We wash solar parks and large roofs under contract, with our own crews, and we run and repair the machines ourselves.
We need a radio-controlled, tracked robot that drives over the panels and cleans them with rotating brushes and water.

1. We expect to take 300 machines a year, at a price of about 9,000 dollars each.
2. It washes a strip at least 950 mm wide at 20 m/min or more. It works in both directions without turning round, and its tracks leave no marks behind it.
3. It fits in 1,350 x 1,350 mm and is at most 350 mm high, with the water connection laid along the machine. Ready to run it weighs at most 60 kg, as two people lift it.
4. It drives and holds still on wet glass sloping 15 degrees, crosses gaps of 80 mm, and passes frames and clamps 10 mm high.
5. The average pressure under the tracks stays below 8 kPa.
6. One charge lasts 3 hours of work.
7. Water comes at 4 bar through our 10 mm hose, and the robot uses no more than 8 l/min. The hose may pull with 60 N from any side and must not wind itself up.
8. The end of a brush may run into a clamp with 150 N without damage.
9. It works outdoors, wet, to IP65. In the sun its parts reach 70 °C.
10. It stops when the radio is lost, when a button on the machine is pressed, and before an edge ahead or behind.
11. Crews change battery, tracks and brushes on site with hand tools, and reset the brushes as they wear.
12. The maker should be a general machine builder with sheet metal, machining, welding, plastics and assembly in house, and the usual suppliers of castings, mouldings, extrusions, coatings, drives and electronics.

The designer's answer:

**No marks in either direction**

The tracks decide the layout. A single brush ahead of them washes well one way, but on the way back the tracks follow it and mark the clean glass. A brush between the tracks never reaches the strips they run on. So I put a roller brush across each end: whichever way the robot drives, one brush washes first and the other wipes up after the tracks. Both heads are the same design, turned half round, so there is one set of pieces to make and one set of spares.

My mass budget is 48 kg, but adding up the pieces gives nearer 55 kg, so I size the drives for 55 kg, or 540 N. At the 60 kg limit, 8 kPa asks for 0.074 m² of track. With about 500 mm of each track on the glass, that is 74 mm of width. I take 100 mm, which gives 5.4 kPa at 55 kg.

On 15 degrees the slope pulls with 540 x sin 15 = 140 N and the hose with 60 N. Shared by two tracks at a radius of 75 mm, that is 7.5 N m a wheel. A turn on the spot, with a friction of 0.6, needs about 0.6 x 540 x 0.5 / 4 = 40 N m. Over tracks 404 mm apart this is 100 N, or another 7.5 N m. The gearmotor gives 13 N m rated and 20 N m peak, so a turn on the slope is for seconds only. At 60 rpm a wheel of 43 teeth, 10 mm apart, travels 25.8 m/min.

The drive is a 50:1 worm gearbox with a hollow shaft, so the motor lies lengthwise in the low hull. I don't rely on the worm to hold the robot. A spring-applied brake of 0.5 N m on the motor gives 25 N m at the wheel.

**A dry box between two wet tracks**

A moulded or cast hull needs a large tool, and 300 a year at this price won't carry it. A frame of profiles with panels has too many joints to seal. I weld the hull from laser-cut and bent 5052 sheet: a 3 mm pan between 5 mm side walls, under a 3 mm deck. Behind the battery the floor steps up, so the slots in which the idler's axle slides lie outside the dry room. The drive shaft passes a turned housing with a lip seal. Clinch nuts that pass the hull have closed ends.

Each track is a T10 toothed belt with a rubber face and a guide rib. Teeth don't slip when wet, as a smooth drive drum would. Wheels, idlers and rollers are turned from acetal, which doesn't rust. A stock module 3 hob cuts the drive teeth, so there is no special cutter to pay for. From 20 to 70 °C acetal outgrows a 28 mm bearing ring by about 0.14 mm, so I bore the seats 0.2 mm under size. Creep eats into the 0.06 mm that is left, so a hot run must show that the rings stay put.

An 8 mm side plate carries the outer ends of shaft and axles. Its holes for spacers and rollers are wide, so it can follow the drive shaft on a welded hull, and it is tightened last. To change a belt, the idler slides 12 mm forward. Its rim needs 10.2 mm to pass under the rib. With the inner tension rod out, plate, idler and rollers come off together.

**Brushes that give way**

The brush is 1,080 mm long and 140 mm across. A motor in line with it would stand 172 mm beyond the end plate, and that strip beside a wall would stay unwashed. I lay the motor beside the beam and drive the brush by a toothed belt, whose case adds 34 mm. The motor gives 6.5 N m at 250 rpm, or 93 N at the bristle tips. What soft bristles really need must be measured. The driver limits the current. At 600 a year the belt case is worth a simple mould, so it has 1 degree of draft.

Between motor and bristles there are only 24 mm for the beam. A sawn 20 x 40 slotted extrusion fits, and its slots take arms and hood. A clamp that catches the end of the brush with 150 N bends it with 150 x 0.484 = 73 N m. With a section modulus of about 1.28 cm³ that is 57 MPa, which 6063-T6 bears.

Each head hangs on two pivots and works on its lower stop, at -4 degrees. It can ride up to +16 degrees, which lifts the brush's axis by 50 mm. Upright slots in the wall brackets set the bristles from 18 mm deep to 2 mm clear of the glass, for wear and for parking.

The hood is 1.2 mm sheet with five bends. It carries six nozzles just ahead of the bristles.

**A hose that never winds up**

A fixed inlet would let the hose wrap round the robot at each turn. A rotary union on a post turns without a stop, and a 600 mm pipe holds the hose clear of the deck. At the socket's mouth 60 N gives 60 x 0.613 = 37 N m, or 69 MPa in a 20 x 15 mm pipe. If play in the mouth leaves the load to the thread behind it, the thread's root sees about 120 MPa. The union's bearings are 28 mm apart and see about 1.4 kN each. Their rating has to be confirmed with the supplier. From the post, two 8 mm tubes arch over the hoods with slack for the heads' travel.

**Under the lid**

A 25.2 V, 50 Ah battery sits in the middle, with the drivers in front and the controls behind. Each head has one cable with a round plug. The plugs on the control board differ by kind of lead. With one type for both edge sensors and another for all four drivers, swapped leads could watch the wrong edge or steer the wrong way. So each of these six plugs must get five places for its four wires; the model still has plugs with four. The spare place gets no pin in the socket and a shut hole in the plug, and it lies elsewhere on each lead of a kind, so that each plug fits only its own socket on the board. The drivers' own sockets are all alike, so after any rewiring the crews must also try each drive on the ground. The stop button breaks the circuit of the contactor and of both brakes, and the board's software must do the same when the radio is lost.

Assembly starts with the clinch parts, welding and coating. While the hull is empty it gets its wall fittings, then the drives through the hatch, the tracks, the electrics and the battery. The heads are built on the bench and hung next, and the union and its pipe come last. To open the lid, swing the pipe forward, unplug the rear water tube at the post, lay its valve aside and undo two thumb screws.

**Against the brief**

- Strip: met, 1,080 mm a brush and 1,052 mm under both, as each head stands 14 mm off centre. Speed: met, 25.8 m/min. Both directions: met by the layout. Freedom from track marks: to be tested.
- Size: met, 1,205 x 1,188 x 311 mm with the heads on their lower stops and the pipe laid rearward. Swung forward, the pipe reaches past the front brush.
- Mass: to be weighed; adding up gives about 55 kg. It is above my 48 kg budget, and a heavy lift for two. So the crews' instructions must tell them to take the battery out before the lift, which leaves 55 - 8 = 47 kg.
- Slope: for weight and hose the torque is enough, 7.5 of 13 N m, and so is the brake with 25 N m. The brushes' drag, 2 x 93 N at their motors' rated torque, could add 7 N m and pass the rated torque; once it is measured, the brush drivers' current limit must prevent that. Grip is to be tested, as climbing with the hose needs a friction of 200 / 520 = 0.38 on wet glass.
- Gaps: the tracks bridge 80 mm, with 498 mm on the ground; getting past the edge sensors is to be tested. Frames and clamps: clearance met, with 15 mm under the hull and 18 mm under the end plates at the lowest setting; climbing them on wet glass is to be tested.
- Pressure: met, 5.4 kPa, and 6.5 kPa over a gap, averaged over the whole tread with its notches.
- Running time: 1,260 Wh x 0.9 / 360 W = 3.1 h. The 360 W is an estimate to be tested; above 378 W it takes a larger battery.
- Water: met, 12 x 0.6 = 7.2 l/min. Winding of the hose: met, as the union turns without a stop. Hose pull: plain pipe met at 69 of 240 MPa; its thread, the post's neck and the deck to be tested under repeated pulls, union bearings to be confirmed.
- Clamp: beam met at 57 of about 170 MPa, the whole head to be tested.
- IP65 and 70 °C: to be tested.
- Stops: button met by the circuit. Loss of radio also needs the board's software, which isn't in the model: to be written and tried. Edge sensors look down ahead and behind, about 94 mm beyond the tracks' contact. Waiting out an 80 mm gap would leave only 14 mm to stop in, so the controller brakes the robot as soon as the glass ends and lets it creep over a gap: to be tested. Nothing watches the side edges; that stays with the operator, whose slip could drop the robot on someone below. A stop at the side edges is missed: before release, edge sensors outside both tracks, at each end, must stop it there too, and the model doesn't have them. Still to be worked out are how far out they must stand to stop a robot that meets the edge at a slant or in a turn, what carries them clear of the heads and of a belt change, and how their leads, each with a plug that fits only its own socket, reach the board. Whether it can then still wash along a gap between panels, which looks like an edge to them, is to be tested.
- Service on site: met by the layout; battery, tracks and brushes come off with thumb screws, hex keys and spanners. Brush setting: met.
- Price: not costed. Sheet metal without large tools, one head design used twice, belts of standard pitch and a stock hob serve it.
- Maker: met, with sheet, turned, milled and welded parts, and drives, belts and electronics from the usual suppliers.

design.py (build123d, millimetres) builds the pieces and their assembly, and ends with product, the parts list, where each made piece names the folder of its shop programs. Its other words: bodies: what moves as one, the first standing still; joins: how the copies of a body hold; joints: a tree, each at 0 in the pose drawn; stops: copies that meet at the end of a range; couples: gears, screws, belts and cables; rolls: how it runs on the floor; cables: drawn only; order: each copy with the way it comes from, and how far; show: about six seconds of the product at work; along: threaded on before the wire is fixed; beside: lies by the product; yearly: how many are made in a year; spec: the ratings, loads, sizes and flows of such a product; drives: what moves each axis. Part 1 of 4:

FILE: design.py
"""Tracked solar panel cleaning robot with two roller brushes. The front, with the water swivel, is -x; right is +y."""

import math

from build123d import *


# Hull: a welded aluminium box
HULL_L, HULL_W, DECK_Z = 642, 294, 175
PAN_T, PAN_R = 3, 4  # pan, deck, coaming and equipment plates; inside bend radius
WALL_T = 5
SKIN_T, SKIN_R = 2, 2  # lid, guards, tray and sensor hoods
CORNER_R = 4  # free corners of guards and hoods
FLOOR_Z, KEEL_Z = 20, 15  # undersides of the floor and of the side walls
STEP_X, STEP_Z = 186, 76  # the floor steps up here and leaves the idler slots outside the dry room
END_X, SIDE_Y, ROOF_Z = HULL_L / 2, HULL_W / 2, DECK_Z - PAN_T
INNER_Y = SIDE_Y - WALL_T
HATCH_X0, HATCH_X1, HATCH_W, COAMING_H = -137, 305, 216, 14
HATCH_X, HATCH_L = (HATCH_X0 + HATCH_X1) / 2, HATCH_X1 - HATCH_X0
GUARD_L, GUARD_W, GUARD_FLAP, GUARD_SLOPE, GUARD_FLANGE = 606, 116, 26, 45, 23
GUARD_SCREWS, GUARD_SCREW_DROP = (-270, -90, 90, 270), 14
HANDLE_D, HANDLE_SPAN, HANDLE_Y, HANDLE_H, HANDLE_R = 8, 90, 134, 38, 12
HANDLE_FOOT, HANDLE_THREAD, HANDLE_SEAL_T = 15, 30, 2  # the foot under the deck
LAMP_X, LAMP_Y, LAMP_D, LAMP_H, LAMP_BASE = -276, 52, 72, 42, 10

# Lid
LID_X0, LID_X1, LID_W, LID_Z, LID_SKIRT = -152, END_X + SKIN_T, 248, 195, 18
LID_L, LID_X = LID_X1 - LID_X0, (LID_X0 + LID_X1) / 2
LID_TAB_Y, LID_TAB_W, LID_SCREW_Z = 88, 24, 160
LID_GASKET_T, LID_GASKET_W = 6, 12
HINGE_REACH, HINGE_Z, HINGE_Y, HINGE_L, HINGE_W, KNUCKLE_L = 9, 186, 66, 54, 15, 26
HINGE_X = LID_X0 - HINGE_REACH
HINGE_FEET, HINGE_SEAT, KNUCKLE_SCREWS, KNUCKLE_SCREW_Z = 40, 5, 14, 184
LID_SET = 2  # slots in the hinges' feet and in the tabs set the lid on the welded hull
LID_OPEN = 100

# Fittings in the end walls: (end, y, z); end -1 is the front
SOCKETS, SOCKET_D = ((-1, 34, 148), (1, -52, 148)), 20
CHARGE_SOCKET, CHARGE_D = (1, 52, 148), 16  # a smaller shell, so that no plug fits the wrong socket
BUTTON, BUTTON_D = (-1, 72, 152), 19
ANTENNA, ANTENNA_D = (-1, 106, 156), 6.35
STOP, STOP_D = (1, 122, 151), 16
SENSORS = ((-1, -64, 142), (1, 0, 142))
SENSOR_HOOD_L, SENSOR_HOOD_W, SENSOR_HOOD_H, SENSOR_SCREWS = 46, 56, 26, (14, 33)
SENSOR_LEAD_D, ENTRY_D, ENTRY_PITCH, ENTRY_THREAD, ENTRY_NUT = 4, 12, 1.5, 7, (15, 4)  # a cable gland M12 x 1.5 seals each sensor's lead; its dome is inside the hull
VENT_Z, VENT_D = 48, 12  # in the step

# Track: a T10 toothed belt (ISO 17396) with a guide rib and a rubber face
TRACK_Y, TRACK_W, TRACK_PITCH, TRACK_TEETH = 202, 100, 10, 137
TRACK_LAND, TRACK_BACK = 0.92, 1.08  # inside and outside the pitch line
TRACK_TOOTH = ((2.65, 0), (1.75, 2.5))  # half width and depth, at root and tip
RIB_W, RIB_H = 10, 9  # it reaches 6.5 into the grooves of idler and rollers
DRIVE_X, DRIVE_Z, WHEEL_TEETH, WHEEL_W = -247, 75, 43, 96
WHEEL_PITCH_R = WHEEL_TEETH * TRACK_PITCH / math.tau
WHEEL_R = WHEEL_PITCH_R - TRACK_LAND
WHEEL_MODULE, WHEEL_SHIFT, WHEEL_BACKLASH = 3, 0.5, 0.2  # a stock hob cuts the T10 groove, 6.6 wide at the rim and 4.3 at the tips of the belt's teeth, but deeper
WHEEL_DISH_D, WHEEL_DISH_IN, WHEEL_DISH_OUT = 108, 34, 14  # the inner dish
WHEEL_HOLES, WHEEL_HOLE_D, WHEEL_HOLE_R = 3, 18, 39
WHEEL_TURN = 8.5 * 360 / WHEEL_TEETH - 90  # in mesh with the belt
WHEEL_Y = TRACK_Y - WHEEL_W / 2  # inner face of wheels, idlers and rollers
TIP_DEPTH = TRACK_LAND + TRACK_TOOTH[1][1]
TIP_Z = DRIVE_Z - WHEEL_PITCH_R + TIP_DEPTH  # tooth tips of the lower run
IDLER_D, IDLER_DISH_D, IDLER_DISH = 94, 74, 10
IDLER_TRAVEL = (-12, 6)  # forward, where its rim passes under the rib (that takes 10.2), and back, to tension the belt
IDLER_PITCH_R, IDLER_Z = IDLER_D / 2 + TIP_DEPTH, TIP_Z + IDLER_D / 2
TRACK_RUN = (TRACK_TEETH * TRACK_PITCH - math.pi * (WHEEL_PITCH_R + IDLER_PITCH_R)) / 2
TRACK_RUN -= (WHEEL_PITCH_R - IDLER_PITCH_R) ** 2 / TRACK_RUN  # the straight part of each run
IDLER_X = DRIVE_X + TRACK_RUN
ROLLER_D, ROLLER_XS = 38, (-150, -50, 50, 150)
ROLLER_Z = TIP_Z + ROLLER_D / 2
AXLE_SOCKET, AXLE_NOSE = 4, 0.8  # blind holes in the side walls, and the lead-in of the axles that stand in them
PLATE_T, PLATE_Y = 8, 256
PLATE_X0, PLATE_X1, PLATE_Z0, PLATE_Z1, PLATE_BOSS_Z = -276, 288, 20, 82, 98
SPACER_D, SPACER_XS, SPACER_Z = 16, (-145, 15, 175), 68
KEEPER_X = DRIVE_X + 18.5
BLOCK_X, BLOCK_T, BLOCK_L, BLOCK_H, BLOCK_SCREWS, ROD_OFF = 222, 10, 28, 15, 18, 8
ROD_X, ROD_L = 262, 60  # its two nuts lock a tension rod; once they are loose, it comes out by hand
END_BEARING, ROLLER_BEARING = (12, 28, 8, 17.1), (10, 26, 8, 15.1)  # bore, outside, width, inner ring: 6001, 6000
JOURNAL_OVER, SEAT_UNDER = 0.01, 0.02  # on diameter: press fits, k5 on the shaft and N7 in metal
ACETAL_UNDER = 0.2  # on diameter: acetal outgrows the rings by 0.14 at 70 C, and still grips them
SLIDE, SEAT_OVER = 0.02, 0.01  # on diameter: keyed hubs and standing bearing rings go on by hand, f7 and H7
END_PLAY, PLATE_PLAY = 0.2, 1  # along the axis: room for acetal to grow in the sun, and for the outer bearing to float in the side plate
WHEEL_BORE, SEAL_BORE, SEAL_D, SEAL_W = 20, 22, 35, 7
GEARBOX_SQUARE, GEARBOX_W, GEARBOX_PCD, GEARBOX_PILOT, GEARBOX_RECESS, GEARBOX_BORE = 90, 63, 104, 55, 3, 15
WORM_RISE, TRACK_MOTOR_END, TRACK_GLAND_X = 40, 142, 113
BRAKE_D, BRAKE_L, BRAKE_GLAND = 54, 28, (10, 10, 4)  # the cover of the motor's brake; its gland: up, outward, length
FLANGE_D, FLANGE_T, FLANGE_GASKET_T, FLANGE_GAP = 120, 5, 0.5, 0.4
SPIGOT_L, HOUSING_H = 8, 15
HOLLOW_Y = INNER_Y - GEARBOX_W + GEARBOX_RECESS  # inner end of the gearbox's hollow shaft
SHAFT_Y0, SHAFT_SEAT, SHAFT_THREAD = HOLLOW_Y + 1, PLATE_Y - PLATE_PLAY, 16  # inner end, shoulder of the outer bearing, end screw
END_WASHER_D, END_WASHER_T = 22, 5  # thick, as it bridges the hollow shaft's bore
CLIP_GROOVE = {10: (9.6, 1.1), 12: (11.5, 1.1), 20: (19, 1.3)}  # DIN 471: diameter and width, by shaft
CIRCLIP = {10: (1, 1.8, 3.3, 1.5, 2.4), 12: (1, 1.8, 3.3, 1.7, 3.3), 20: (1.2, 2.6, 4, 2, 3.6)}  # thickness, back, lug, plier hole, gap
KEY_L, WHEEL_KEY_L, PULLEY_KEY_L = 40, 45, 20
KEYWAY = {5: (3, 2.3), 6: (3.5, 2.8)}  # DIN 6885: depth in the shaft and in the hub, by width

# Brush head, drawn as the rear one; its motor is at -y
HEAD_SHIFT = 14
BRUSH_X, BRUSH_Z, BRUSH_D, BRUSH_L, BRUSH_ROWS = 500, 70, 140, 1080, 60
CORE_D, CORE_L, CORE_BORE, CORE_PLAY = 44, 1086, 20, 0.5  # the keyed bore, and the play at each end
LINER_D, LINER_WALL = 36, 1.5  # an aluminium tube in the core bears the belt's pull
BEAM_X, BEAM_Z, BEAM_W, BEAM_H, BEAM_L = 416, 85, 20, 40, 1132
BEAM_TOP, BEAM_CELL, BEAM_CORE = BEAM_Z + BEAM_H / 2, BEAM_H / 4, 4.2
SLOT_W, SLOT_LIP, SLOT_ROOM, SLOT_DEPTH = 6.2, 1.8, 11, 6.5  # slot 6 of the 20 series
END_PLATE_X0, END_PLATE_X1, END_PLATE_Z0 = 340, 526, 36
BELT_PITCH, BELT_W, PULLEY_TEETH, BELT_RUN = 5, 15, 22, 125  # 360-5M belt
BELT_LAND, BELT_BACK, BELT_TOOTH = 0.57, 1.17, ((1.5, 0), (1.3, 1), (0.6, 1.9))
PULLEY_PITCH_R, PULLEY_D, PULLEY_BORE, PULLEY_L, PULLEY_FACE, PULLEY_GAP = PULLEY_TEETH * BELT_PITCH / math.tau, 39, 14, 27, 17, 1
MOTOR_X = BRUSH_X - BELT_RUN
MOTOR_TRAVEL = (-2, 1)  # the motor slides in slots: back to tension the belt, and toward the brush to slacken it
MOTOR_SQUARE, MOTOR_L, MOTOR_PILOT, MOTOR_PCD = 60, 172, 50, 70  # flange of a 60 mm planetary gearhead
UNIT_L, UNIT_W, UNIT_BOLTS, UNIT_HOLE_D = 67, 42, 53, 7  # KFL002 flange bearing: housing FL002 of the compact 000 series, for two M6 bolts
UNIT_FLANGE, UNIT_HUB_D, UNIT_HUB_H = 6.5, 38, 13
UNIT_H, UNIT_GRUB, JOURNAL_D = 18, 15.5, 15  # its insert K002, 15 x 32
STUB_PLUG, STUB_COLLAR_D = 50, 28
STUB_COLLAR = (BEAM_L - CORE_L) / 2 - UNIT_H - CORE_PLAY
CASE_RUN, CASE_W, CASE_H, CASE_WALL, CASE_EDGE, CASE_DRAFT = BELT_RUN - MOTOR_TRAVEL[0], 49, 34, 2.5, 4, 1
CASE_X = BRUSH_X - CASE_RUN / 2
CASE_SCREWS, CASE_SEAT, CASE_GASKET_T, CASE_GASKET_W, CASE_GAP = 63, 4, 1, 4, 0.7  # seats and gasket
CORNER_L, CORNER_HOLE = 25, 16
HOOD_L, HOOD_T, HOOD_R, HOOD_X0 = 1112, 1.2, 1.5, 404
HOOD_FACETS = ((23, 0), (32, 54), (27, 38), (26, 22), (26, 6), (84, -10))  # width and slope, from the beam outward
HOOD_SCREWS = (-532, -295, 0, 295, 532)
NOZZLE_YS, CLIP_YS = (-512, -338, -113, 113, 338, 512), (-482, -232, 232, 482)
SPRAY_EDGE, SPRAY_H, CLIP_REACH = 9, 9, 13
NOZZLE_THREAD, NOZZLE_SEAT = 6.5, 6
TUBE_D, TUBE_BORE, TEE_L, TUBE_GRIP, FEED_RISE = 8, 5, 44, 13, 20
TEE_SCREWS = ((-10, -10), (-10, 10))  # through the web of the feed tee
CABLE_CLIP_Y = -250  # on the beam, under the hood's flange
BRACKET_T, BRACKET_R, BRACKET_Y, BRACKET_H, BRACKET_L = 4, 4, 130, 40, 70
BRACKET_FOOT, BRACKET_FOOT_H, BRACKET_SCREWS, BRACKET_SCREW_Z = 52, 36, (88, 106), 98
BRACKET_TRAVEL = (-8, 12)  # down and up: on its lower stop the brush then reaches from 18 below the glass to 2 above it, where it is parked
PIVOT_X, PIVOT_Z, PIVOT_D, FLOAT_ARM = 359, 103, 8, 19
FLOAT = (-4, 16)  # degrees: the head hangs on its lower stop, and rides up over frames and clamps
BUSH_D, BUSH_FLANGE, FLOAT_PLAY, SHOULDER_L = 10, 1, 0.2, 6
ARM_Y = BRACKET_Y - BRACKET_T - BUSH_FLANGE - FLOAT_PLAY  # outer face of a head arm
ARM_FOOT, ARM_SCREW = 36, 25

# Water swivel
SWIVEL_X, POST_D, POST_H, POST_STEM, PORT_H, UNION_RISE = -213, 36, 49, 16, 27, 71
DOUBLER_D = 84  # a disc under the deck takes the pipe's leverage
POST_Z = DECK_Z + FLANGE_GAP
PORT_Z, UNION_Z = POST_Z + PORT_H, POST_Z + POST_H
PIPE_Z, PIPE_D, PIPE_WALL, PIPE_L, PIPE_MOUTH = UNION_Z + UNION_RISE, 20, 2.5, 600, 30
PIPE_ROOT, PIPE_SCREW, PIPE_PITCH = 8, 12, 1.5  # M20 x 1.5 at the floor of the union's socket, whose plain mouth takes the leverage
G14, G38, G12 = (13.157, 1.337), (16.662, 1.337), (20.955, 1.814)  # pipe threads: major diameter, pitch
FITTING_L, COUPLING_L, COLLET_L = 16, 32, 3
VALVE_X, VALVE_L, VALVE_H = 2, 56, 9

# Under the lid
BATTERY_X, BATTERY_L, BATTERY_W, BATTERY_H, PAD_T, PAD_SQUEEZE = 40, 220, 190, 115, 6, 2
TRAY_L, TRAY_W, TRAY_SIDE, TRAY_TONGUE, TRAY_LIP = BATTERY_L + 8, BATTERY_W + 8, 25, 60, 24
TRAY_STUDS, STUD_D, STUD_L = (170, 140), 5, 8
TRAY_Z = FLOOR_Z + PAN_T
TRAY_H = SKIN_T + 2 * PAD_T + BATTERY_H - PAD_SQUEEZE
BATTERY_Z = TRAY_Z + SKIN_T + PAD_T
BATTERY_POLES, POLE_D, POLE_L, POLE_REACH, POLE_H = ((90, -72), (90, -50)), 10, 12, 17, 8  # plus, minus
STRAP_SCREWS, STRAP_W, STRAP_H, PAD_W = TRAY_L + 26, 44, 12, 30
FOOT_L, FOOT_THREAD, POST_L = 12, 7, 10  # clinch standoffs in the floor, under the equipment plates, and under the board
DRIVER_PLATE_X, DRIVER_PLATE, POST_NECK = -199, (222, 150), 4
DRIVER_POSTS, DRIVER_FEET = ([(x, side * 68) for side in (1, -1)] for x in (-104, 90))  # its forks slide under two heads in front; two screws in the hatch hold it
DRIVER_PLATE_Z = FLOOR_Z + FOOT_L
DRIVERS, DRIVER = ((-63, 33), (-63, -33), (29, 33), (29, -33)), (88, 56, 26)  # front brush, rear brush, right track, left track
BUS_AT, BUS = (95, 0), (24, 92, 22)
CONTROL_PLATE_X, CONTROL_PLATE, CONTROL_FEET = 248, (112, 200), (84, 160)
CONTROL_PLATE_Z = STEP_Z + FOOT_L
CONTACTOR_AT, CONTACTOR = (0, -76), (66, 42, 42)
FUSE_AT, FUSE = (0, -36), (84, 26, 22)
RECEIVER_AT, RECEIVER = (0, -4), (48, 26, 14)
EAR, EAR_T = 11, 4  # each device has a screw ear at two opposite corners
BOARD_AT, BOARD, BOARD_T, BOARD_HOLES = (0, 56), (100, 80), 1.6, (90, 70)
BOARD_PLUGS = {"left track": (-32, 32), "right track": (-16, 32), "rear brush": (0, 32), "front brush": (16, 32), "front sensor": (32, 32),
               "supply": (-34, -32), "button": (-23.5, -32), "stop": (-13, -32), "coil": (-2.5, -32), "lamp": (8, -32), "receiver": (20, -32), "rear sensor": (33, -32),
               "right brake": (-13.5, -15), "left brake": (-13.5, -23)}

# Transmitter
RADIO_X, RADIO_Y, RADIO_H, RADIO_FEET = 92, -434, 50, 10
RADIO_STICKS, RADIO_SCREEN, RADIO_SEAM_Z = (47, 22), (0, -40), 26

# Screws and nuts, by thread
PITCH = {3: 0.5, 4: 0.7, 5: 0.8, 6: 1, 8: 1.25, 16: 2}
CLEAR = {3: 3.4, 4: 4.5, 5: 5.5, 6: 6.6, 8: 9}
KEY_FLATS = {3: 2, 4: 2.5, 5: 3, 6: 4}
BUTTON_HEAD = {3: (5.7, 1.65), 4: (7.6, 2.2), 5: (9.5, 2.75), 6: (10.5, 3.3)}
CAP_HEAD = {4: 7, 5: 8.5, 6: 10}
SUNK_HEAD = {5: 11.2, 6: 13.44}
NUT = {3: (5.5, 2.4), 4: (7, 3.2), 5: (8, 4.7), 6: (10, 5.2), 8: (13, 6.8), 16: (24, 8)}
CLINCH = {4: (5.4, 7.9, 2), 5: (6.4, 8.7, 2), 6: (8.7, 11, 4)}  # hole, body, height
BLIND_NUT = {4: (5.2, 3.2, 11.2, 7.1), 5: (6, 3.2, 11.2, 7.1), 6: (7.8, 4, 14.3, 7.8)}  # closed-end clinch nuts: barrel, body's height, length, thread
CLINCH_SHANK, CLINCH_KNURL = 0.9, 0.06
STANDOFF = {3: 4.2, 4: 7.1}
LEAD = 0.5  # lead-in chamfer of seats and shaft ends
EDGE_BREAK = 0.3  # cut edges that a hand meets are chamfered, brushed or tumbled by this much; it is drawn on hoods, guards and lid only

X, Y, Z = Vector(1, 0, 0), Vector(0, 1, 0), Vector(0, 0, 1)
UP, DOWN = (Align.CENTER, Align.CENTER, Align.MIN), (Align.CENTER, Align.CENTER, Align.MAX)
SIDES = (1, -1)  # right, left


def at(x, y, z, axis=Z, across=None):
    """A place whose own z points along axis."""
    return Location(Plane((x, y, z), x_dir=across or (Y if abs(axis.X) > 0.9 else X), z_dir=axis))


def grid(a, b):
    return [(i * a / 2, j * b / 2) for i in (-1, 1) for j in (-1, 1)]


def ring_of(d, count, first=0):
    return [(d / 2 * math.cos(t), d / 2 * math.sin(t)) for t in (math.radians(first + k * 360 / count) for k in range(count))]


def rounded(*corners):
    """A sketch through corners (u, v) or (u, v, radius)."""
    with BuildSketch() as sketch:
        with BuildLine():
            Polyline(*[c[:2] for c in corners], close=True)
        make_face()
        for u, v, radius in (c for c in corners if len(c) > 2):
            fillet(sketch.vertices().sort_by_distance((u, v, 0))[0], radius)
    face = sketch.sketch.face()
    return face if face.normal_at().Z > 0 else -face


def bent(t, r, *points):
    """The section of a sheet that lies to the left of the line through points, bent with the inside radius r."""
    p = [Vector(q) for q in points]
    n = [Z.cross(b - a).normalized() for a, b in zip(p, p[1:])]
    near, far = [p[0]], [p[0] + n[0] * t]
    for q, a, b in zip(p[1:], n, n[1:]):
        left, o = a.cross(b).Z > 0, q + (a + b) * (t / (1 + a.dot(b)))
        near.append((q.X, q.Y, r + t * left))
        far.append((o.X, o.Y, r + t * (not left)))
    return rounded(*[(c.X, c.Y) if isinstance(c, Vector) else c for c in (*near, p[-1], p[-1] + n[-1] * t, *far[::-1])])


def chamfered(*corners):
    """The points (r, z) of a turned profile; a third number is the chamfer at that corner."""
    points = []
    for k, c in enumerate(corners):
        here = Vector(c[:2])
        ends = [here + (Vector(o[:2]) - here).normalized() * c[2] for o in (corners[k - 1], corners[(k + 1) % len(corners)])] if len(c) > 2 else [here]
        points += [(round(e.X, 3), round(e.Y, 3)) for e in ends]
    return points


def turn(*corners):
    """Feature: a profile revolved about z."""
    revolve(Plane.XZ * rounded(*corners), Axis.Z)


def boss(d, height, *places):
    """Feature: cylinders that stand on places."""
    with Locations(*places or [(0, 0, 0)]):
        Cylinder(d / 2, height, align=UP)


def block(size, *places, mode=Mode.ADD):
    """Feature: boxes that stand on places."""
    with Locations(*places or [(0, 0, 0)]):
        Box(*size, align=UP, mode=mode)


def hexagon(flats, height, z=0, mode=Mode.ADD):
    """Feature: a hexagon prism from z upward."""
    extrude(Plane.XY.offset(z) * rounded(*ring_of(flats / math.cos(math.pi / 6), 6)), height, mode=mode)


def drill(d, depth, *places):
    """Feature: flat-bottomed holes that go down from places."""
    with Locations(*places or [(0, 0, 0)]):
        Cylinder(d / 2, depth, align=DOWN, mode=Mode.SUBTRACT)


def tap(d, depth, *places):
    """Feature: blind tapped holes, drilled three pitches deeper."""
    drill(d, depth, *places)
    drill(d - PITCH[d], depth + 3 * PITCH[d], *places)


def sink(d, depth, *places):
    """Feature: holes for ISO 10642 countersunk screws."""
    drill(CLEAR[d], depth, *places)
    with Locations(*places):
        Cone(CLEAR[d] / 2, SUNK_HEAD[d] / 2, (SUNK_HEAD[d] - CLEAR[d]) / 2, align=DOWN, mode=Mode.SUBTRACT)


def slot(width, travel, z, depth, *spots):
    """Feature: slots that go down from z, and let what stands at spots move along x by travel (from, to)."""
    with BuildSketch(Plane.XY.offset(z)) as slots:
        with Locations(*[(x + sum(travel) / 2, y) for x, y in spots]):
            SlotCenterToCenter(travel[1] - travel[0], width)
    extrude(slots.sketch, -depth, mode=Mode.SUBTRACT)


def shaft_keyway(d, width, length, z, side=1):
    """Feature: a round-ended keyway on the +x side of a shaft, or on the other."""
    with BuildSketch(Plane((side * (d / 2 - KEYWAY[width][0]), 0, z), x_dir=Z, z_dir=X * side)) as keyway:
        SlotOverall(length, width)
    extrude(keyway.sketch, width, mode=Mode.SUBTRACT)


def hub_keyway(d, width, z, length, side=1):
    """Feature: a keyway on the +x side of a bore, or on the other."""
    reach = d / 2 + KEYWAY[width][1]
    block((reach, width, length), (side * reach / 2, 0, z), mode=Mode.SUBTRACT)


def cut_edges(sheet, t):
    """The outline of a bent sheet of the thickness t, on both of its faces."""
    skins = [face for face in sheet.faces() if not any(math.isclose(edge.length, t, abs_tol=1e-4) for edge in face.outer_wire().edges())]
    edges = [edge for face in skins for edge in face.outer_wire().edges()]
    return [edge for edge in edges if edges.count(edge) == 1]


def on_wall(end, y, z, inset=0):
    """A place on the outside of an end wall, its own z outward and its own y up."""
    return at(end * (END_X - inset), y, z, X * end, Y * end)


# ---------------------------------------------------------------- hull

FOOT_HOLES = [(DRIVER_PLATE_X + x, y, FLOOR_Z) for x, y in DRIVER_FEET] + [(CONTROL_PLATE_X + x, y, STEP_Z) for x, y in grid(*CONTROL_FEET)]
POST_HOLES = [(DRIVER_PLATE_X + x, y, FLOOR_Z) for x, y in DRIVER_POSTS]
STUD_HOLES = [(BATTERY_X + x, y, FLOOR_Z) for x, y in grid(*TRAY_STUDS)]
BRACKET_HOLES = [(end, end * side * y, BRACKET_SCREW_Z) for end in (-1, 1) for side in SIDES for y in BRACKET_SCREWS]
LID_HOLES = [(1, side * LID_TAB_Y, LID_SCREW_Z) for side in SIDES]
PANEL_PLAY = 0.3


def make_hull_pan():
    with BuildPart() as pan:
        with BuildSketch(Plane.XZ):
            add(bent(PAN_T, PAN_R, (-END_X, ROOF_Z), (-END_X, FLOOR_Z), (STEP_X, FLOOR_Z), (STEP_X, STEP_Z), (END_X, STEP_Z), (END_X, ROOF_Z)))
        extrude(amount=INNER_Y, both=True)
        for d, spots in ((SOCKET_D, SOCKETS), (CHARGE_D, [CHARGE_SOCKET]), (BUTTON_D, [BUTTON]), (ANTENNA_D, [ANTENNA]), (STOP_D, [STOP])):
            drill(d + PANEL_PLAY, PAN_T, *[on_wall(*spot) for spot in spots])
        for d, spots in ((ENTRY_D + PANEL_PLAY, SENSORS), (CLINCH[6][0], BRACKET_HOLES), (CLINCH[5][0], LID_HOLES)):
            drill(d, PAN_T, *[on_wall(*spot) for spot in spots])
        drill(VENT_D + PANEL_PLAY, PAN_T, at(STEP_X, 0, VENT_Z, X))
        drill(STANDOFF[4], PAN_T, *[at(*spot, -Z) for spot in FOOT_HOLES + POST_HOLES])
        drill(STUD_D, PAN_T, *[at(*spot, -Z) for spot in STUD_HOLES])
    return pan.part


BLOCK_HOLES = [(BLOCK_X, IDLER_Z + k * BLOCK_SCREWS / 2) for k in (-1, 1)]
FLANGE_HOLES = ring_of(GEARBOX_PCD, 4, 45)
IDLER_SLOT_W, AXLE_SOCKET_D = END_BEARING[0] + 0.3, ROLLER_BEARING[0] + 0.2


def make_left_wall():
    """Lies flat, y its height above the glass; the face at z = WALL_T looks at the track."""
    with BuildPart() as wall:
        with BuildSketch():
            add(rounded((-END_X, ROOF_Z), (-END_X, KEEL_Z, 8), (END_X, KEEL_Z, 40), (END_X, ROOF_Z)))
            with Locations((DRIVE_X, DRIVE_Z)):
                Circle((GEARBOX_PILOT + 0.5) / 2, mode=Mode.SUBTRACT)
        extrude(amount=WALL_T)
        slot(IDLER_SLOT_W, IDLER_TRAVEL, WALL_T, WALL_T, (IDLER_X, IDLER_Z))
        drill(CLEAR[6], WALL_T, *[(DRIVE_X + x, DRIVE_Z + y, WALL_T) for x, y in FLANGE_HOLES], *[(x, SPACER_Z, WALL_T) for x in SPACER_XS])
        drill(CLEAR[4], WALL_T, *[(x, y, WALL_T) for x, y in BLOCK_HOLES])
        drill(CLINCH[5][0], WALL_T, *[(x, DECK_Z - GUARD_SCREW_DROP, WALL_T) for x in GUARD_SCREWS])
        sockets = [(x, ROLLER_Z, WALL_T) for x in ROLLER_XS]
        drill(AXLE_SOCKET_D, AXLE_SOCKET, *sockets)
        with Locations(*sockets):
            Cone(AXLE_SOCKET_D / 2, AXLE_SOCKET_D / 2 + LEAD, LEAD, align=DOWN, mode=Mode.SUBTRACT)
    return wall.part


def make_right_wall():
    with BuildPart() as wall:
        add(mirror(make_left_wall(), Plane.XY.offset(WALL_T / 2), mode=Mode.PRIVATE))
    return wall.part


HANDLE_HOLES = [(k * HANDLE_SPAN / 2, side * HANDLE_Y) for side in SIDES for k in (-1, 1)]
HINGE_HOLES = [(HINGE_X, side * HINGE_Y + k * HINGE_FEET / 2) for side in SIDES for k in (-1, 1)]


def make_deck():
    with BuildPart() as deck:
        with BuildSketch():
            Rectangle(HULL_L, HULL_W)
            with Locations((HATCH_X, 0)):
                RectangleRounded(HATCH_L, HATCH_W, PAN_R, mode=Mode.SUBTRACT)
        extrude(amount=-PAN_T)
        drill(CLEAR[HANDLE_D], PAN_T, *HANDLE_HOLES)
        drill(CLINCH[4][0], PAN_T, *HINGE_HOLES)
        drill(POST_STEM + PANEL_PLAY, PAN_T, (SWIVEL_X, 0), (LAMP_X, LAMP_Y))
    return deck.part


def make_deck_doubler():
    with BuildPart() as doubler:
        boss(DOUBLER_D, WALL_T)
        drill(POST_STEM + 1, WALL_T, (0, 0, WALL_T))
    return doubler.part


def make_coaming():
    """Half of the raised rim round the hatch"""
    with BuildPart() as rim:
        extrude(bent(PAN_T, PAN_R, (-HATCH_L / 2, 0), (-HATCH_L / 2, HATCH_W / 2), (HATCH_L / 2, HATCH_W / 2), (HATCH_L / 2, 0)), COAMING_H)
    return rim.part


def make_sensor_hood():
    w, h = SENSOR_HOOD_W / 2, SENSOR_HOOD_H / 2
    with BuildPart() as hood:
        extrude(bent(SKIN_T, SKIN_R, (w, -h), (w, h), (-w, h), (-w, -h)), SENSOR_HOOD_L)
        drill(CLEAR[3], SKIN_T, *[at(w, 0, z, X) for z in SENSOR_SCREWS])
    return hood.part


def track_guard_blank():
    """Origin: the top face, where it meets the deck."""
    x, reach, drop = GUARD_L / 2, GUARD_FLAP * math.cos(math.radians(GUARD_SLOPE)), GUARD_FLAP * math.sin(math.radians(GUARD_SLOPE))
    bend = SKIN_R + SKIN_T
    with BuildPart() as guard:
        with BuildSketch(Plane.XZ.offset(-GUARD_W)):
            add(bent(SKIN_T, SKIN_R, (x + reach, -drop), (x, 0), (-x, 0), (-x - reach, -drop)))
        extrude(amount=GUARD_W - bend)
        fillet(guard.edges().group_by(Axis.Y)[-1].filter_by(lambda edge: math.isclose(edge.length, SKIN_T)), CORNER_R)
        with BuildSketch(Plane.YZ):  # the flange against the hull
            add(bent(SKIN_T, SKIN_R, (2 * bend, 0), (0, 0), (0, -GUARD_FLANGE)))
        extrude(amount=x - bend, both=True)
        drill(CLEAR[5], SKIN_T, *[at(u, 0, -GUARD_SCREW_DROP, -Y) for u in GUARD_SCREWS])
    return guard.part


def make_track_guard():
    with BuildPart() as guard:
        add(track_guard_blank())
        chamfer([edge for edge in cut_edges(guard.part, SKIN_T) if not math.isclose(edge.center().Y, SKIN_R + SKIN_T)], EDGE_BREAK)  # all but the flaps' sides next to the hull
    return guard.part


def make_handle():
    x = HANDLE_SPAN / 2
    with BuildPart() as handle:
        with BuildLine(Plane.XZ):
            FilletPolyline((-x, -HANDLE_FOOT), (-x, HANDLE_H), (x, HANDLE_H), (x, -HANDLE_FOOT), radius=HANDLE_R)
        with BuildSketch(Plane((-x, 0, -HANDLE_FOOT))):
            Circle(HANDLE_D / 2)
        sweep()
    return handle.part


KNUCKLE_YS = [side * HINGE_Y + k * KNUCKLE_SCREWS / 2 for side in SIDES for k in (-1, 1)]


def lid_blank():
    """Origin: the middle of the top face."""
    x, y, bend, seam = LID_L / 2, LID_W / 2, SKIN_R + SKIN_T, 0.5
    with BuildPart() as lid:
        with BuildSketch(Plane.XZ):
            add(bent(SKIN_T, SKIN_R, (x, -LID_SKIRT), (x, 0), (-x, 0), (-x, -LID_SKIRT)))
        extrude(amount=y - bend, both=True)
        with BuildSketch(Plane.YZ):
            add(bent(SKIN_T, SKIN_R, (y, -LID_SKIRT), (y, 0), (-y, 0), (-y, -LID_SKIRT)))
        extrude(amount=x - bend, both=True)
        # the skirts run on into the corners
        block((SKIN_T, LID_W, LID_SKIRT - bend), *[(k * (x - SKIN_T / 2), 0, -LID_SKIRT) for k in (-1, 1)])
        block((LID_L - 2 * (SKIN_T + seam), SKIN_T, LID_SKIRT - bend), *[(0, k * (y - SKIN_T / 2), -LID_SKIRT) for k in (-1, 1)])
        with BuildSketch(Plane.YZ.offset(x)):  # two tabs reach down the rear wall
            with Locations(*[(v, z - LID_Z) for _, v, z in LID_HOLES]):
                Circle(LID_TAB_W / 2)
                Rectangle(LID_TAB_W, LID_Z - LID_SKIRT - LID_SCREW_Z, align=(Align.CENTER, Align.MIN))
        extrude(amount=-SKIN_T)
        with BuildSketch(Plane.YZ.offset(x)):
            with Locations(*[(v, z - LID_Z) for _, v, z in LID_HOLES]):
                SlotCenterToCenter(LID_SET, CLEAR[5])
        extrude(amount=-SKIN_T, mode=Mode.SUBTRACT)
        drill(CLEAR[4], SKIN_T, *[at(-x, v, KNUCKLE_SCREW_Z - LID_Z, -X) for v in KNUCKLE_YS])
    return lid.part


def make_lid():
    with BuildPart() as lid:
        add(lid_blank())
        chamfer([edge for edge in cut_edges(lid.part, SKIN_T) if edge.center().Z < -LID_SKIRT / 2], EDGE_BREAK)  # rims and ends of the skirts, and the tabs
    return lid.part


def make_lid_gasket():
    with BuildPart() as gasket:
        with BuildSketch():
            RectangleRounded(HATCH_L + PAN_T + LID_GASKET_W, HATCH_W + PAN_T + LID_GASKET_W, LID_GASKET_W)
            RectangleRounded(HATCH_L + PAN_T - LID_GASKET_W, HATCH_W + PAN_T - LID_GASKET_W, PAN_R, mode=Mode.SUBTRACT)
        extrude(amount=LID_GASKET_T)
    return gasket.part


# The battery's tray, the equipment plates and the board lie under the lid

def make_battery_tray():
    x, y, bend = TRAY_L / 2, TRAY_W / 2, SKIN_R + SKIN_T
    with BuildPart() as tray:
        with BuildSketch(Plane.YZ):
            add(bent(SKIN_T, SKIN_R, (-y, TRAY_SIDE), (-y, 0), (y, 0), (y, TRAY_SIDE)))
        extrude(amount=x - bend, both=True)
        with BuildSketch(Plane.XZ):  # tongues with lips for the strap
            lip = TRAY_H - SKIN_T
            add(bent(SKIN_T, SKIN_R, (-x - TRAY_LIP, lip), (-x, lip), (-x, 0), (x, 0), (x, lip), (x + TRAY_LIP, lip)))
        extrude(amount=TRAY_TONGUE / 2, both=True)
        drill(CLEAR[STUD_D], SKIN_T, *[(u, v, SKIN_T) for u, v in grid(*TRAY_STUDS)])
        drill(CLINCH[5][0], SKIN_T, *[(k * STRAP_SCREWS / 2, 0, TRAY_H) for k in (-1, 1)])
    return tray.part


def make_battery_strap():
    y = STRAP_W / 2
    with BuildPart() as strap:
        with BuildSketch(Plane.YZ):
            add(bent(SKIN_T, SKIN_R, (-y, STRAP_H), (-y, 0), (y, 0), (y, STRAP_H)))
        extrude(amount=TRAY_L / 2 + TRAY_LIP, both=True)
        fillet(strap.edges().filter_by(Axis.Y).group_by(Axis.Z)[-1], CORNER_R)
        drill(CLEAR[5], SKIN_T, *[(k * STRAP_SCREWS / 2, 0, SKIN_T) for k in (-1, 1)])
    return strap.part


def make_battery_pad():
    with BuildPart() as pad:
        with BuildSketch():
            RectangleRounded(BATTERY_L - 20, PAD_W, 4)
        extrude(amount=PAD_T)
    return pad.part


def device_holes(spot, size):
    """The two fixing holes of an electric device."""
    return [(spot[0] + k * (size[0] - EAR) / 2, spot[1] + k * (size[1] - EAR) / 2) for k in (-1, 1)]


DRIVER_HOLES = [h for spot in DRIVERS for h in device_holes(spot, DRIVER)] + device_holes(BUS_AT, BUS)
CONTROL_HOLES = device_holes(CONTACTOR_AT, CONTACTOR) + device_holes(FUSE_AT, FUSE) + device_holes(RECEIVER_AT, RECEIVER)
BOARD_POSTS = [(BOARD_AT[0] + x, BOARD_AT[1] + y) for x, y in grid(*BOARD_HOLES)]


def make_driver_plate():
    with BuildPart() as plate:
        with BuildSketch():
            RectangleRounded(*DRIVER_PLATE, 3)
            with Locations(*[(-DRIVER_PLATE[0] / 2, y) for _, y in DRIVER_POSTS]):  # the flared mouths of the forks
                Rectangle(5, 5, rotation=45, mode=Mode.SUBTRACT)
        extrude(amount=PAN_T)
        slot(POST_NECK + 0.3, (-10, 0.5), PAN_T, PAN_T, *DRIVER_POSTS)
        drill(CLINCH[4][0], PAN_T, *[(x, y, PAN_T) for x, y in DRIVER_HOLES])
        drill(CLEAR[4], PAN_T, *[(x, y, PAN_T) for x, y in DRIVER_FEET])
    return plate.part


def make_control_plate():
    with BuildPart() as plate:
        with BuildSketch():
            RectangleRounded(*CONTROL_PLATE, 6)
        extrude(amount=PAN_T)
        drill(CLINCH[4][0], PAN_T, *[(x, y, PAN_T) for x, y in CONTROL_HOLES])
        drill(CLEAR[4], PAN_T, *[(x, y, PAN_T) for x, y in grid(*CONTROL_FEET)])
        drill(STANDOFF[3], PAN_T, *[(x, y, PAN_T) for x, y in BOARD_POSTS])
    return plate.part


BOARD_CORNER, BOARD_HOLE_D = 3, 3.2


def make_control_board():
    with BuildPart() as board:
        with BuildSketch():
            RectangleRounded(*BOARD, BOARD_CORNER)
        extrude(amount=BOARD_T)
        drill(BOARD_HOLE_D, BOARD_T, *[(x, y, BOARD_T) for x, y in grid(*BOARD_HOLES)])
    return board.part


# ---------------------------------------------------------------- running gear

GROOVE_W = RIB_W + 1
GROOVE_Z0, GROOVE_Z1 = (WHEEL_W - GROOVE_W) / 2, (WHEEL_W + GROOVE_W) / 2
GROOVE_DEPTH = RIB_H + 0.5 - TRACK_TOOTH[1][1]  # below the tips of the belt's teeth
WHEEL_GROOVE_R = WHEEL_R - RIB_H - 0.5
HUB_Z0, HUB_Z1 = WHEEL_DISH_IN, WHEEL_W - WHEEL_DISH_OUT
WHEEL_HOLE_SPOTS = ring_of(2 * WHEEL_HOLE_R, WHEEL_HOLES, 180 / WHEEL_HOLES)


def wheel_profile(r):
    return chamfered((WHEEL_BORE / 2, HUB_Z0, LEAD), (WHEEL_DISH_D / 2, HUB_Z0), (WHEEL_DISH_D / 2, 0, 1), (r, 0, LEAD), (r, GROOVE_Z0), (WHEEL_GROOVE_R, GROOVE_Z0), (WHEEL_GROOVE_R, GROOVE_Z1), (r, GROOVE_Z1),
                     (r, WHEEL_W, LEAD), (WHEEL_DISH_D / 2, WHEEL_W, 1), (WHEEL_DISH_D / 2, HUB_Z1), (WHEEL_BORE / 2, HUB_Z1, LEAD))


def tooth_gap():
    """One hobbed gap of the drive wheel, on +x."""
    angle, rolling = math.radians(20), WHEEL_MODULE * WHEEL_TEETH / 2
    base, root = rolling * math.cos(angle), rolling - WHEEL_MODULE * (1.25 - WHEEL_SHIFT)
    tooth = WHEEL_MODULE * (math.pi / 2 + 2 * WHEEL_SHIFT * math.tan(angle)) - WHEEL_BACKLASH
    flank = []
    for r in (root, (root + WHEEL_R) / 2, WHEEL_R + 0.3):
        slant = math.acos(base / r)
        half = math.pi / WHEEL_TEETH - tooth / (2 * rolling) - (math.tan(angle) - angle) + math.tan(slant) - slant
        flank.append((r * math.cos(half), r * math.sin(half)))
    other = [(x, -y) for x, y in flank]
    with BuildSketch() as gap:
        with BuildLine():
            ThreePointArc(*other)
            Line(other[-1], flank[-1])
            ThreePointArc(*flank[::-1])
            Line(flank[0], other[0])
        make_face()
    return gap.sketch.face()


def make_drive_wheel():
    with BuildPart() as wheel:
        turn(*wheel_profile(WHEEL_R))
        gap = tooth_gap()
        with BuildSketch():
            with PolarLocations(0, WHEEL_TEETH):
                add(gap)
        extrude(amount=WHEEL_W, mode=Mode.SUBTRACT)
        drill(WHEEL_HOLE_D, WHEEL_W, *[(x, y, WHEEL_W) for x, y in WHEEL_HOLE_SPOTS])
        for side in SIDES:  # two keys spread the torque in the acetal
            hub_keyway(WHEEL_BORE, 6, 0, WHEEL_W, side)
    return wheel.part


def runner_profile(d, bearing, bore, shoulder=(), dish_d=0, dish=0):
    """A plain wheel with a groove for the track's rib and a bearing seat at each end; shoulder: the diameter and depth of a relief behind it."""
    r, seat, floor = d / 2, (bearing[1] - ACETAL_UNDER) / 2, dish + bearing[2]
    relief = [(bore / 2, floor + shoulder[1]), (shoulder[0] / 2, floor + shoulder[1]), (shoulder[0] / 2, floor)] if shoulder else [(bore / 2, floor)]
    end = [*relief, (seat, floor), (seat, dish, LEAD), *[(dish_d / 2, dish), (dish_d / 2, 0, 1)] * bool(dish), (r, 0, 1), (r, GROOVE_Z0), (r - GROOVE_DEPTH, GROOVE_Z0)]
    return chamfered(*end, *[(c[0], WHEEL_W - c[1], *c[2:]) for c in end[::-1]])


IDLER_BORE, ROLLER_BORE, ROLLER_SHOULDER, ROLLER_RELIEF = 23, 14, 20, 2
IDLER_PROFILE = runner_profile(IDLER_D, END_BEARING, IDLER_BORE, dish_d=IDLER_DISH_D, dish=IDLER_DISH)
ROLLER_PROFILE = runner_profile(ROLLER_D, ROLLER_BEARING, ROLLER_BORE, (ROLLER_SHOULDER, ROLLER_RELIEF))


def make_idler():
    with BuildPart() as idler:
        turn(*IDLER_PROFILE)
    return idler.part


def make_roller():
    with BuildPart() as roller:
        turn(*ROLLER_PROFILE)
    return roller.part


def clip_grooves(d, z0, z1):
    """Where the two circlip grooves begin that hold a hub between z0 and z1."""
    return z0 - END_PLAY - CLIP_GROOVE[d][1], z1 + END_PLAY


def clip_groove(d, z):
    """The corners of a circlip groove in a turned profile."""
    r, (floor, width) = (d - SLIDE) / 2, CLIP_GROOVE[d]
    return (r, z), (floor / 2, z), (floor / 2, z + width), (r, z + width)


def axle_profile(z0, z1, bearing, collar_d, inset):
    """A fixed axle with a collar between the two bearings and a circlip outside each; z = 0 is the wheel's inner face."""
    d, c0 = bearing[0], inset + bearing[2] + END_PLAY
    r, c1, (g0, g1) = (d - SLIDE) / 2, WHEEL_W - c0, clip_grooves(d, inset, WHEEL_W - inset)
    return chamfered((0, z0), (r, z0, AXLE_NOSE), *clip_groove(d, g0), (r, c0), (collar_d / 2, c0), (collar_d / 2, c1), (r, c1), *clip_groove(d, g1), (r, z1, LEAD), (0, z1))


ROD_ZS = (INNER_Y - ROD_OFF - WHEEL_Y, PLATE_Y + PLATE_T + ROD_OFF - WHEEL_Y)
IDLER_COLLAR_D, ROLLER_COLLAR_D = 14, 12
IDLER_CLIPS, ROLLER_CLIPS = clip_grooves(END_BEARING[0], IDLER_DISH, WHEEL_W - IDLER_DISH), clip_grooves(ROLLER_BEARING[0], 0, WHEEL_W)
IDLER_AXLE_PROFILE = axle_profile(ROD_ZS[0] - 7, ROD_ZS[1] + 7, END_BEARING, IDLER_COLLAR_D, IDLER_DISH)
ROLLER_AXLE_PROFILE = axle_profile(SIDE_Y - AXLE_SOCKET + 0.5 - WHEEL_Y, PLATE_Y - WHEEL_Y, ROLLER_BEARING, ROLLER_COLLAR_D, 0)
AXLE_THREAD, SPACER_THREAD = 11, 14
TOMMY_D, TOMMY_Z = 2.5, -4.5  # a pin through this hole holds a roller's axle while its screw is turned


def make_idler_axle():
    with BuildPart() as axle:
        turn(*IDLER_AXLE_PROFILE)
        drill(5, 2 * END_BEARING[0], *[at(END_BEARING[0], 0, z, X) for z in ROD_ZS])  # tapped M5 for the tension rods
    return axle.part


def make_roller_axle():
    with BuildPart() as axle:
        turn(*ROLLER_AXLE_PROFILE)
        tap(5, AXLE_THREAD, (0, 0, PLATE_Y - WHEEL_Y))
        drill(TOMMY_D, 2 * ROLLER_BEARING[0], at(ROLLER_BEARING[0], 0, TOMMY_Z, X))
    return axle.part


SPACER_L = PLATE_Y - SIDE_Y
SPACER_PROFILE = chamfered((0, 0), (SPACER_D / 2, 0, LEAD), (SPACER_D / 2, SPACER_L, LEAD), (0, SPACER_L))


def make_spacer():
    with BuildPart() as spacer:
        turn(*SPACER_PROFILE)
        tap(6, SPACER_THREAD, (0, 0, SPACER_L), at(0, 0, 0, -Z))
    return spacer.part


def make_side_plate():
    """Lies flat, y its height above the glass."""
    with BuildPart() as plate:
        with BuildSketch():
            add(rounded((PLATE_X0, PLATE_Z0, 28), (PLATE_X1, PLATE_Z0, 30), (PLATE_X1, PLATE_Z1, 6), (DRIVE_X + 32, PLATE_Z1, 14), (DRIVE_X + 16, PLATE_BOSS_Z, 22), (PLATE_X0, PLATE_BOSS_Z, 28)))
        extrude(amount=PLATE_T)
        slot(IDLER_SLOT_W, IDLER_TRAVEL, PLATE_T, PLATE_T, (IDLER_X, IDLER_Z))
        drill(END_BEARING[1] + SEAT_OVER, PLATE_T, (DRIVE_X, DRIVE_Z, PLATE_T))
        drill(4, PLATE_T, (KEEPER_X, DRIVE_Z, PLATE_T))  # tapped M4
        for d, spots in SIDE_PLATE_HOLES:
            drill(d, PLATE_T, *[(x, y, PLATE_T) for x, y in spots])
    return plate.part


# Wide holes let the plate follow the drive shaft on the welded hull; its screws are tightened last
SIDE_PLATE_HOLES = ((7.5, [(x, SPACER_Z) for x in SPACER_XS]), (6, [(x, ROLLER_Z) for x in ROLLER_XS]), (CLEAR[4], BLOCK_HOLES))


BLOCK_THREADS = [(0, k * BLOCK_SCREWS / 2, BLOCK_H) for k in (-1, 1)]


def make_tension_block():
    with BuildPart() as piece:
        block((BLOCK_T, BLOCK_L, BLOCK_H))
        drill(4, BLOCK_H, *BLOCK_THREADS)  # tapped M4
        drill(CLEAR[5], BLOCK_T, at(BLOCK_T / 2, 0, ROD_OFF, X))
    return piece.part


SEAL_Z, HOUSING_BORE, HOUSING_ROOM = HOUSING_H - 2, SEAL_BORE + 1, 42
SEAL_R, ROOM_Z = (SEAL_D - SEAT_UNDER) / 2, SEAL_Z - SEAL_W - 2
HOUSING_PROFILE = chamfered((HOUSING_ROOM / 2, -SPIGOT_L, LEAD), (GEARBOX_PILOT / 2 - 0.03, -SPIGOT_L, LEAD), (GEARBOX_PILOT / 2 - 0.03, 0), (FLANGE_D / 2, 0), (FLANGE_D / 2, FLANGE_T),
                            (25, FLANGE_T), (25, HOUSING_H, 1), (HOUSING_BORE / 2, HOUSING_H), (HOUSING_BORE / 2, SEAL_Z), (SEAL_R, SEAL_Z), (SEAL_R, ROOM_Z, 1), (HOUSING_ROOM / 2, ROOM_Z))


def make_seal_housing():
    """Its spigot passes the side wall and centres the gearbox; the seal's lip faces the water, behind a narrow gap that is packed with grease"""
    with BuildPart() as housing:
        turn(*HOUSING_PROFILE)
        sink(6, FLANGE_T, *[(x, y, FLANGE_T) for x, y in FLANGE_HOLES])
    return housing.part


def make_flange_gasket():
    with BuildPart() as gasket:
        boss(FLANGE_D, FLANGE_GASKET_T)
        drill(GEARBOX_PILOT + 1, FLANGE_GASKET_T, (0, 0, FLANGE_GASKET_T))
        drill(CLEAR[6], FLANGE_GASKET_T, *[(x, y, FLANGE_GASKET_T) for x, y in FLANGE_HOLES])
    return gasket.part

# The drive shaft's z is the distance from the robot's middle plane. Shoulder and end screw clamp it in the gearbox; its outer end runs in a floating bearing.
SHAFT_SHOULDER = INNER_Y - GEARBOX_RECESS
WHEEL_CLIPS = clip_grooves(WHEEL_BORE, WHEEL_Y + HUB_Z0, WHEEL_Y + HUB_Z1)
GEARBOX_KEY, WHEEL_KEY = (GEARBOX_BORE, 5, KEY_L, INNER_Y - GEARBOX_W / 2), (WHEEL_BORE, 6, WHEEL_KEY_L, WHEEL_Y + (HUB_Z0 + HUB_Z1) / 2)
SHAFT_RS = [d / 2 for d in (GEARBOX_BORE - SLIDE, SEAL_BORE, WHEEL_BORE - SLIDE, END_BEARING[0] + JOURNAL_OVER)]  # gearbox, seal, wheel, outer bearing
SHAFT_STEP, SHAFT_NECK, SHAFT_Y1 = SIDE_Y + HOUSING_H + 2, PLATE_Y - 14, SHAFT_SEAT + END_BEARING[2]
SHAFT_PROFILE = chamfered((0, SHAFT_Y0), (SHAFT_RS[0], SHAFT_Y0, LEAD), (SHAFT_RS[0], SHAFT_SHOULDER), (SHAFT_RS[1], SHAFT_SHOULDER, LEAD), (SHAFT_RS[1], SHAFT_STEP), (SHAFT_RS[2], SHAFT_STEP + 3),
                          *[p for z in WHEEL_CLIPS for p in clip_groove(WHEEL_BORE, z)],
                          (SHAFT_RS[2], SHAFT_NECK, LEAD), (8, SHAFT_NECK), (8, SHAFT_SEAT), (SHAFT_RS[3], SHAFT_SEAT), (SHAFT_RS[3], SHAFT_Y1, LEAD), (0, SHAFT_Y1))


def make_drive_shaft():
    with BuildPart() as shaft:
        turn(*SHAFT_PROFILE)
        shaft_keyway(*GEARBOX_KEY)
        for side in SIDES:
            shaft_keyway(*WHEEL_KEY, side)
        tap(6, SHAFT_THREAD, at(0, 0, SHAFT_Y0, -Z))
    return shaft.part


# ---------------------------------------------------------------- brush head

def bracket_blank(length, foot, outline):
    """An angle of BRACKET_T: the foot lies on x = 0 and runs to -y, the leg lies under y = 0 and runs to +x, cut to outline (x, z)."""
    with BuildPart() as angle:
        extrude(bent(BRACKET_T, BRACKET_R, (length, 0), (0, 0), (0, -foot)), DECK_Z, both=True)
        extrude(Plane.XZ * outline, foot, mode=Mode.INTERSECT)
    return angle.part


BUSH_X = PIVOT_X - END_X


def make_right_bracket():
    """Origin: the outer corner, on the end wall, level with the pivot."""
    h, play, middle = BRACKET_H / 2, math.degrees(FLOAT_PLAY / FLOAT_ARM), BRACKET_SCREW_Z - PIVOT_Z - sum(BRACKET_TRAVEL) / 2
    low, top = middle - BRACKET_FOOT_H / 2, middle + BRACKET_FOOT_H / 2
    outline = rounded((0, low), (14, low, 6), (24, -h, 6), (BRACKET_L, -h, 6), (BRACKET_L, h - 4, 6), (BUSH_X + 10, h - 4, 20), (BUSH_X - 16, h, 20), (0, h))
    with BuildPart() as bracket:
        add(bracket_blank(BRACKET_L, BRACKET_FOOT, outline))
        with BuildSketch(Plane.YZ):
            add(rounded((-BRACKET_FOOT, top), (-26, top, 4), (-26 + h - top, h), (-BRACKET_FOOT, h)))  # cut down to stay under the sensor hood
            with Locations(*[(y - BRACKET_Y, middle) for y in BRACKET_SCREWS]):  # upright slots set the depth of the bristles
                SlotCenterToCenter(BRACKET_TRAVEL[1] - BRACKET_TRAVEL[0], CLEAR[6], rotation=90)
        extrude(amount=BRACKET_T, mode=Mode.SUBTRACT)
        with BuildSketch(Plane.XZ):  # the ends of this arc stop the float
            SlotArc(Edge.make_circle(FLOAT_ARM, Plane((BUSH_X, 0, 0)), FLOAT[0] + play, FLOAT[1] - play), PIVOT_D + 2 * FLOAT_PLAY)
        extrude(amount=BRACKET_T, mode=Mode.SUBTRACT)
        drill(BUSH_D, BRACKET_T, at(BUSH_X, 0, 0, Y))
    return bracket.part


def make_left_bracket():
    with BuildPart() as bracket:
        add(mirror(make_right_bracket(), Plane.XZ, mode=Mode.PRIVATE))
    return bracket.part


ARM_X = BEAM_X - BEAM_W / 2
ARM_PINS = [(ARM_X - PIVOT_X - k * FLOAT_ARM, PIVOT_Z - BEAM_Z) for k in (0, 1)]
ARM_PIN_D = 6.1


def make_left_arm():
    """Origin: the outer corner, on the beam, halfway up; the leg points to the hull."""
    h, (x, z), nose = BEAM_H / 2, ARM_PINS[0], 12
    outline = rounded((0, -h), (16, -h, 8), (x + nose, z - nose, 8), (x + nose, z + nose, 8), (24, z + nose, 6), (13, h, 6), (0, h))
    with BuildPart() as arm:
        add(bracket_blank(x + nose, ARM_FOOT, outline))
        drill(ARM_PIN_D, BRACKET_T, *[at(u, 0, v, Y) for u, v in ARM_PINS])
        drill(CLEAR[5], BRACKET_T, *[at(BRACKET_T, -ARM_SCREW, k * BEAM_CELL, X) for k in (-1, 1)])
    return arm.part


def make_right_arm():
    with BuildPart() as arm:
        add(mirror(make_left_arm(), Plane.XZ, mode=Mode.PRIVATE))
    return arm.part


def beam_section():
    w, room = BEAM_W / 2, SLOT_ROOM / 2
    half = [(0, SLOT_W / 2), (-SLOT_LIP, SLOT_W / 2), (-SLOT_LIP, room), (-3.4, room), (-SLOT_DEPTH, room + 3.4 - SLOT_DEPTH)]
    groove, void = rounded(*half, *[(u, -v) for u, v in half[::-1]]), [(8.2, 2.9), (6, 2.9), (2.8, 6.1), (-2.8, 6.1), (-6, 2.9), (-8.2, 2.9)]
    with BuildSketch() as section:
        RectangleRounded(BEAM_W, BEAM_H, 1.5)
        with Locations(*[Location((k * w, j * BEAM_CELL, 0), 90 - 90 * k) for k in (-1, 1) for j in (-1, 1)], *[Location((0, k * BEAM_H / 2, 0), 90 * k) for k in (-1, 1)]):
            add(groove, mode=Mode.SUBTRACT)
        add(rounded(*void, *[(u, -v) for u, v in void[::-1]]), mode=Mode.SUBTRACT)
        with Locations((0, BEAM_CELL), (0, -BEAM_CELL)):
            Circle(BEAM_CORE / 2, mode=Mode.SUBTRACT)
    return section.sketch


BEAM_THREAD = 15


def make_beam():
    with BuildPart() as beam:
        extrude(beam_section(), BEAM_L / 2, both=True)
        drill(5, BEAM_THREAD, *[at(0, j * BEAM_CELL, k * BEAM_L / 2, Z * k) for j in (-1, 1) for k in (-1, 1)])  # tapped M5
    return beam.part


# The end plates lie flat with the brush's axis at their origin.
BEAM_HOLES = [(BEAM_X - BRUSH_X, BEAM_Z - BRUSH_Z + k * BEAM_CELL) for k in (-1, 1)]
UNIT_HOLES = [(0, k * UNIT_BOLTS / 2) for k in (-1, 1)]
MOTOR_HOLES = [(x - BELT_RUN, y) for x, y in ring_of(MOTOR_PCD, 4, 45)]
CASE_HOLES = [(CASE_X - BRUSH_X + k * CASE_SCREWS / 2, 0) for k in (-1, 1)]
CORNER_SPOT = (BEAM_HOLES[1][0] + BEAM_W / 2 + CORNER_HOLE, BEAM_HOLES[1][1])
MOTOR_PLATE_THREADS = ((6, UNIT_HOLES), (5, [CORNER_SPOT]), (4, CASE_HOLES))
PILOT_DEPTH, SHAFT_HOLE_D, HEAD_SLOT_W, HEAD_SLOT_DEPTH = 3.5, 19, 10, 3
PLATE_TOP, PLATE_BOTTOM, PLATE_TIP = BEAM_TOP - BRUSH_Z, END_PLATE_Z0 - BRUSH_Z, END_PLATE_X1 - BRUSH_X


def motor_plate_blank():
    x = END_PLATE_X0 - BRUSH_X
    with BuildPart() as plate:
        extrude(rounded((x, PLATE_BOTTOM, 5), (PLATE_TIP, PLATE_BOTTOM, 22), (PLATE_TIP, PLATE_TOP, 22), (x, PLATE_TOP, 5)), PLATE_T)
        drill(SHAFT_HOLE_D, PLATE_T, (0, 0, PLATE_T))
        slot(SHAFT_HOLE_D, MOTOR_TRAVEL, PLATE_T, PLATE_T, (-BELT_RUN, 0))
    return plate.part


def make_motor_plate():
    """The face at z = PLATE_T is the outer one."""
    with BuildPart() as plate:
        add(motor_plate_blank())
        slot(MOTOR_PILOT, MOTOR_TRAVEL, PILOT_DEPTH, PILOT_DEPTH, (-BELT_RUN, 0))
        slot(CLEAR[5], MOTOR_TRAVEL, PLATE_T, PLATE_T, *MOTOR_HOLES)
        slot(HEAD_SLOT_W, MOTOR_TRAVEL, PLATE_T, HEAD_SLOT_DEPTH, *MOTOR_HOLES)  # the lower one nearer the brush also drains the belt case
        sink(5, PLATE_T, *[(u, v, PLATE_T) for u, v in BEAM_HOLES])
        for d, spots in MOTOR_PLATE_THREADS:
            drill(d, PLATE_T, *[(u, v, PLATE_T) for u, v in spots])
    return plate.part


def make_idle_plate():
    """The face at z = 0 is the outer one."""
    x, low = ARM_X - BRUSH_X, BEAM_Z - BEAM_H / 2 - BRUSH_Z
    with BuildPart() as plate:
        extrude(rounded((x, low, 4), (x + 34, low, 10), (-26, PLATE_BOTTOM, 10), (PLATE_TIP, PLATE_BOTTOM, 22), (PLATE_TIP, PLATE_TOP, 22), (x, PLATE_TOP, 4)), PLATE_T)
        drill(SHAFT_HOLE_D, PLATE_T, (0, 0, PLATE_T))
        drill(CLEAR[5], PLATE_T, *[(u, v, PLATE_T) for u, v in BEAM_HOLES])
        drill(6, PLATE_T, *[(u, v, PLATE_T) for u, v in UNIT_HOLES])  # tapped M6
    return plate.part


# A stub's collar faces the end of the brush's core at z = 0.
STUB_SHOULDER = STUB_COLLAR - 0.3
STUB_START = [(0, -STUB_PLUG), (CORE_BORE / 2 - 0.02, -STUB_PLUG, 1), (CORE_BORE / 2 - 0.02, 0), (STUB_COLLAR_D / 2, 0), (STUB_COLLAR_D / 2, STUB_SHOULDER), (JOURNAL_D / 2 - 0.01, STUB_SHOULDER)]
STUB_SEAT = STUB_COLLAR + UNIT_H + PLATE_T + PULLEY_GAP
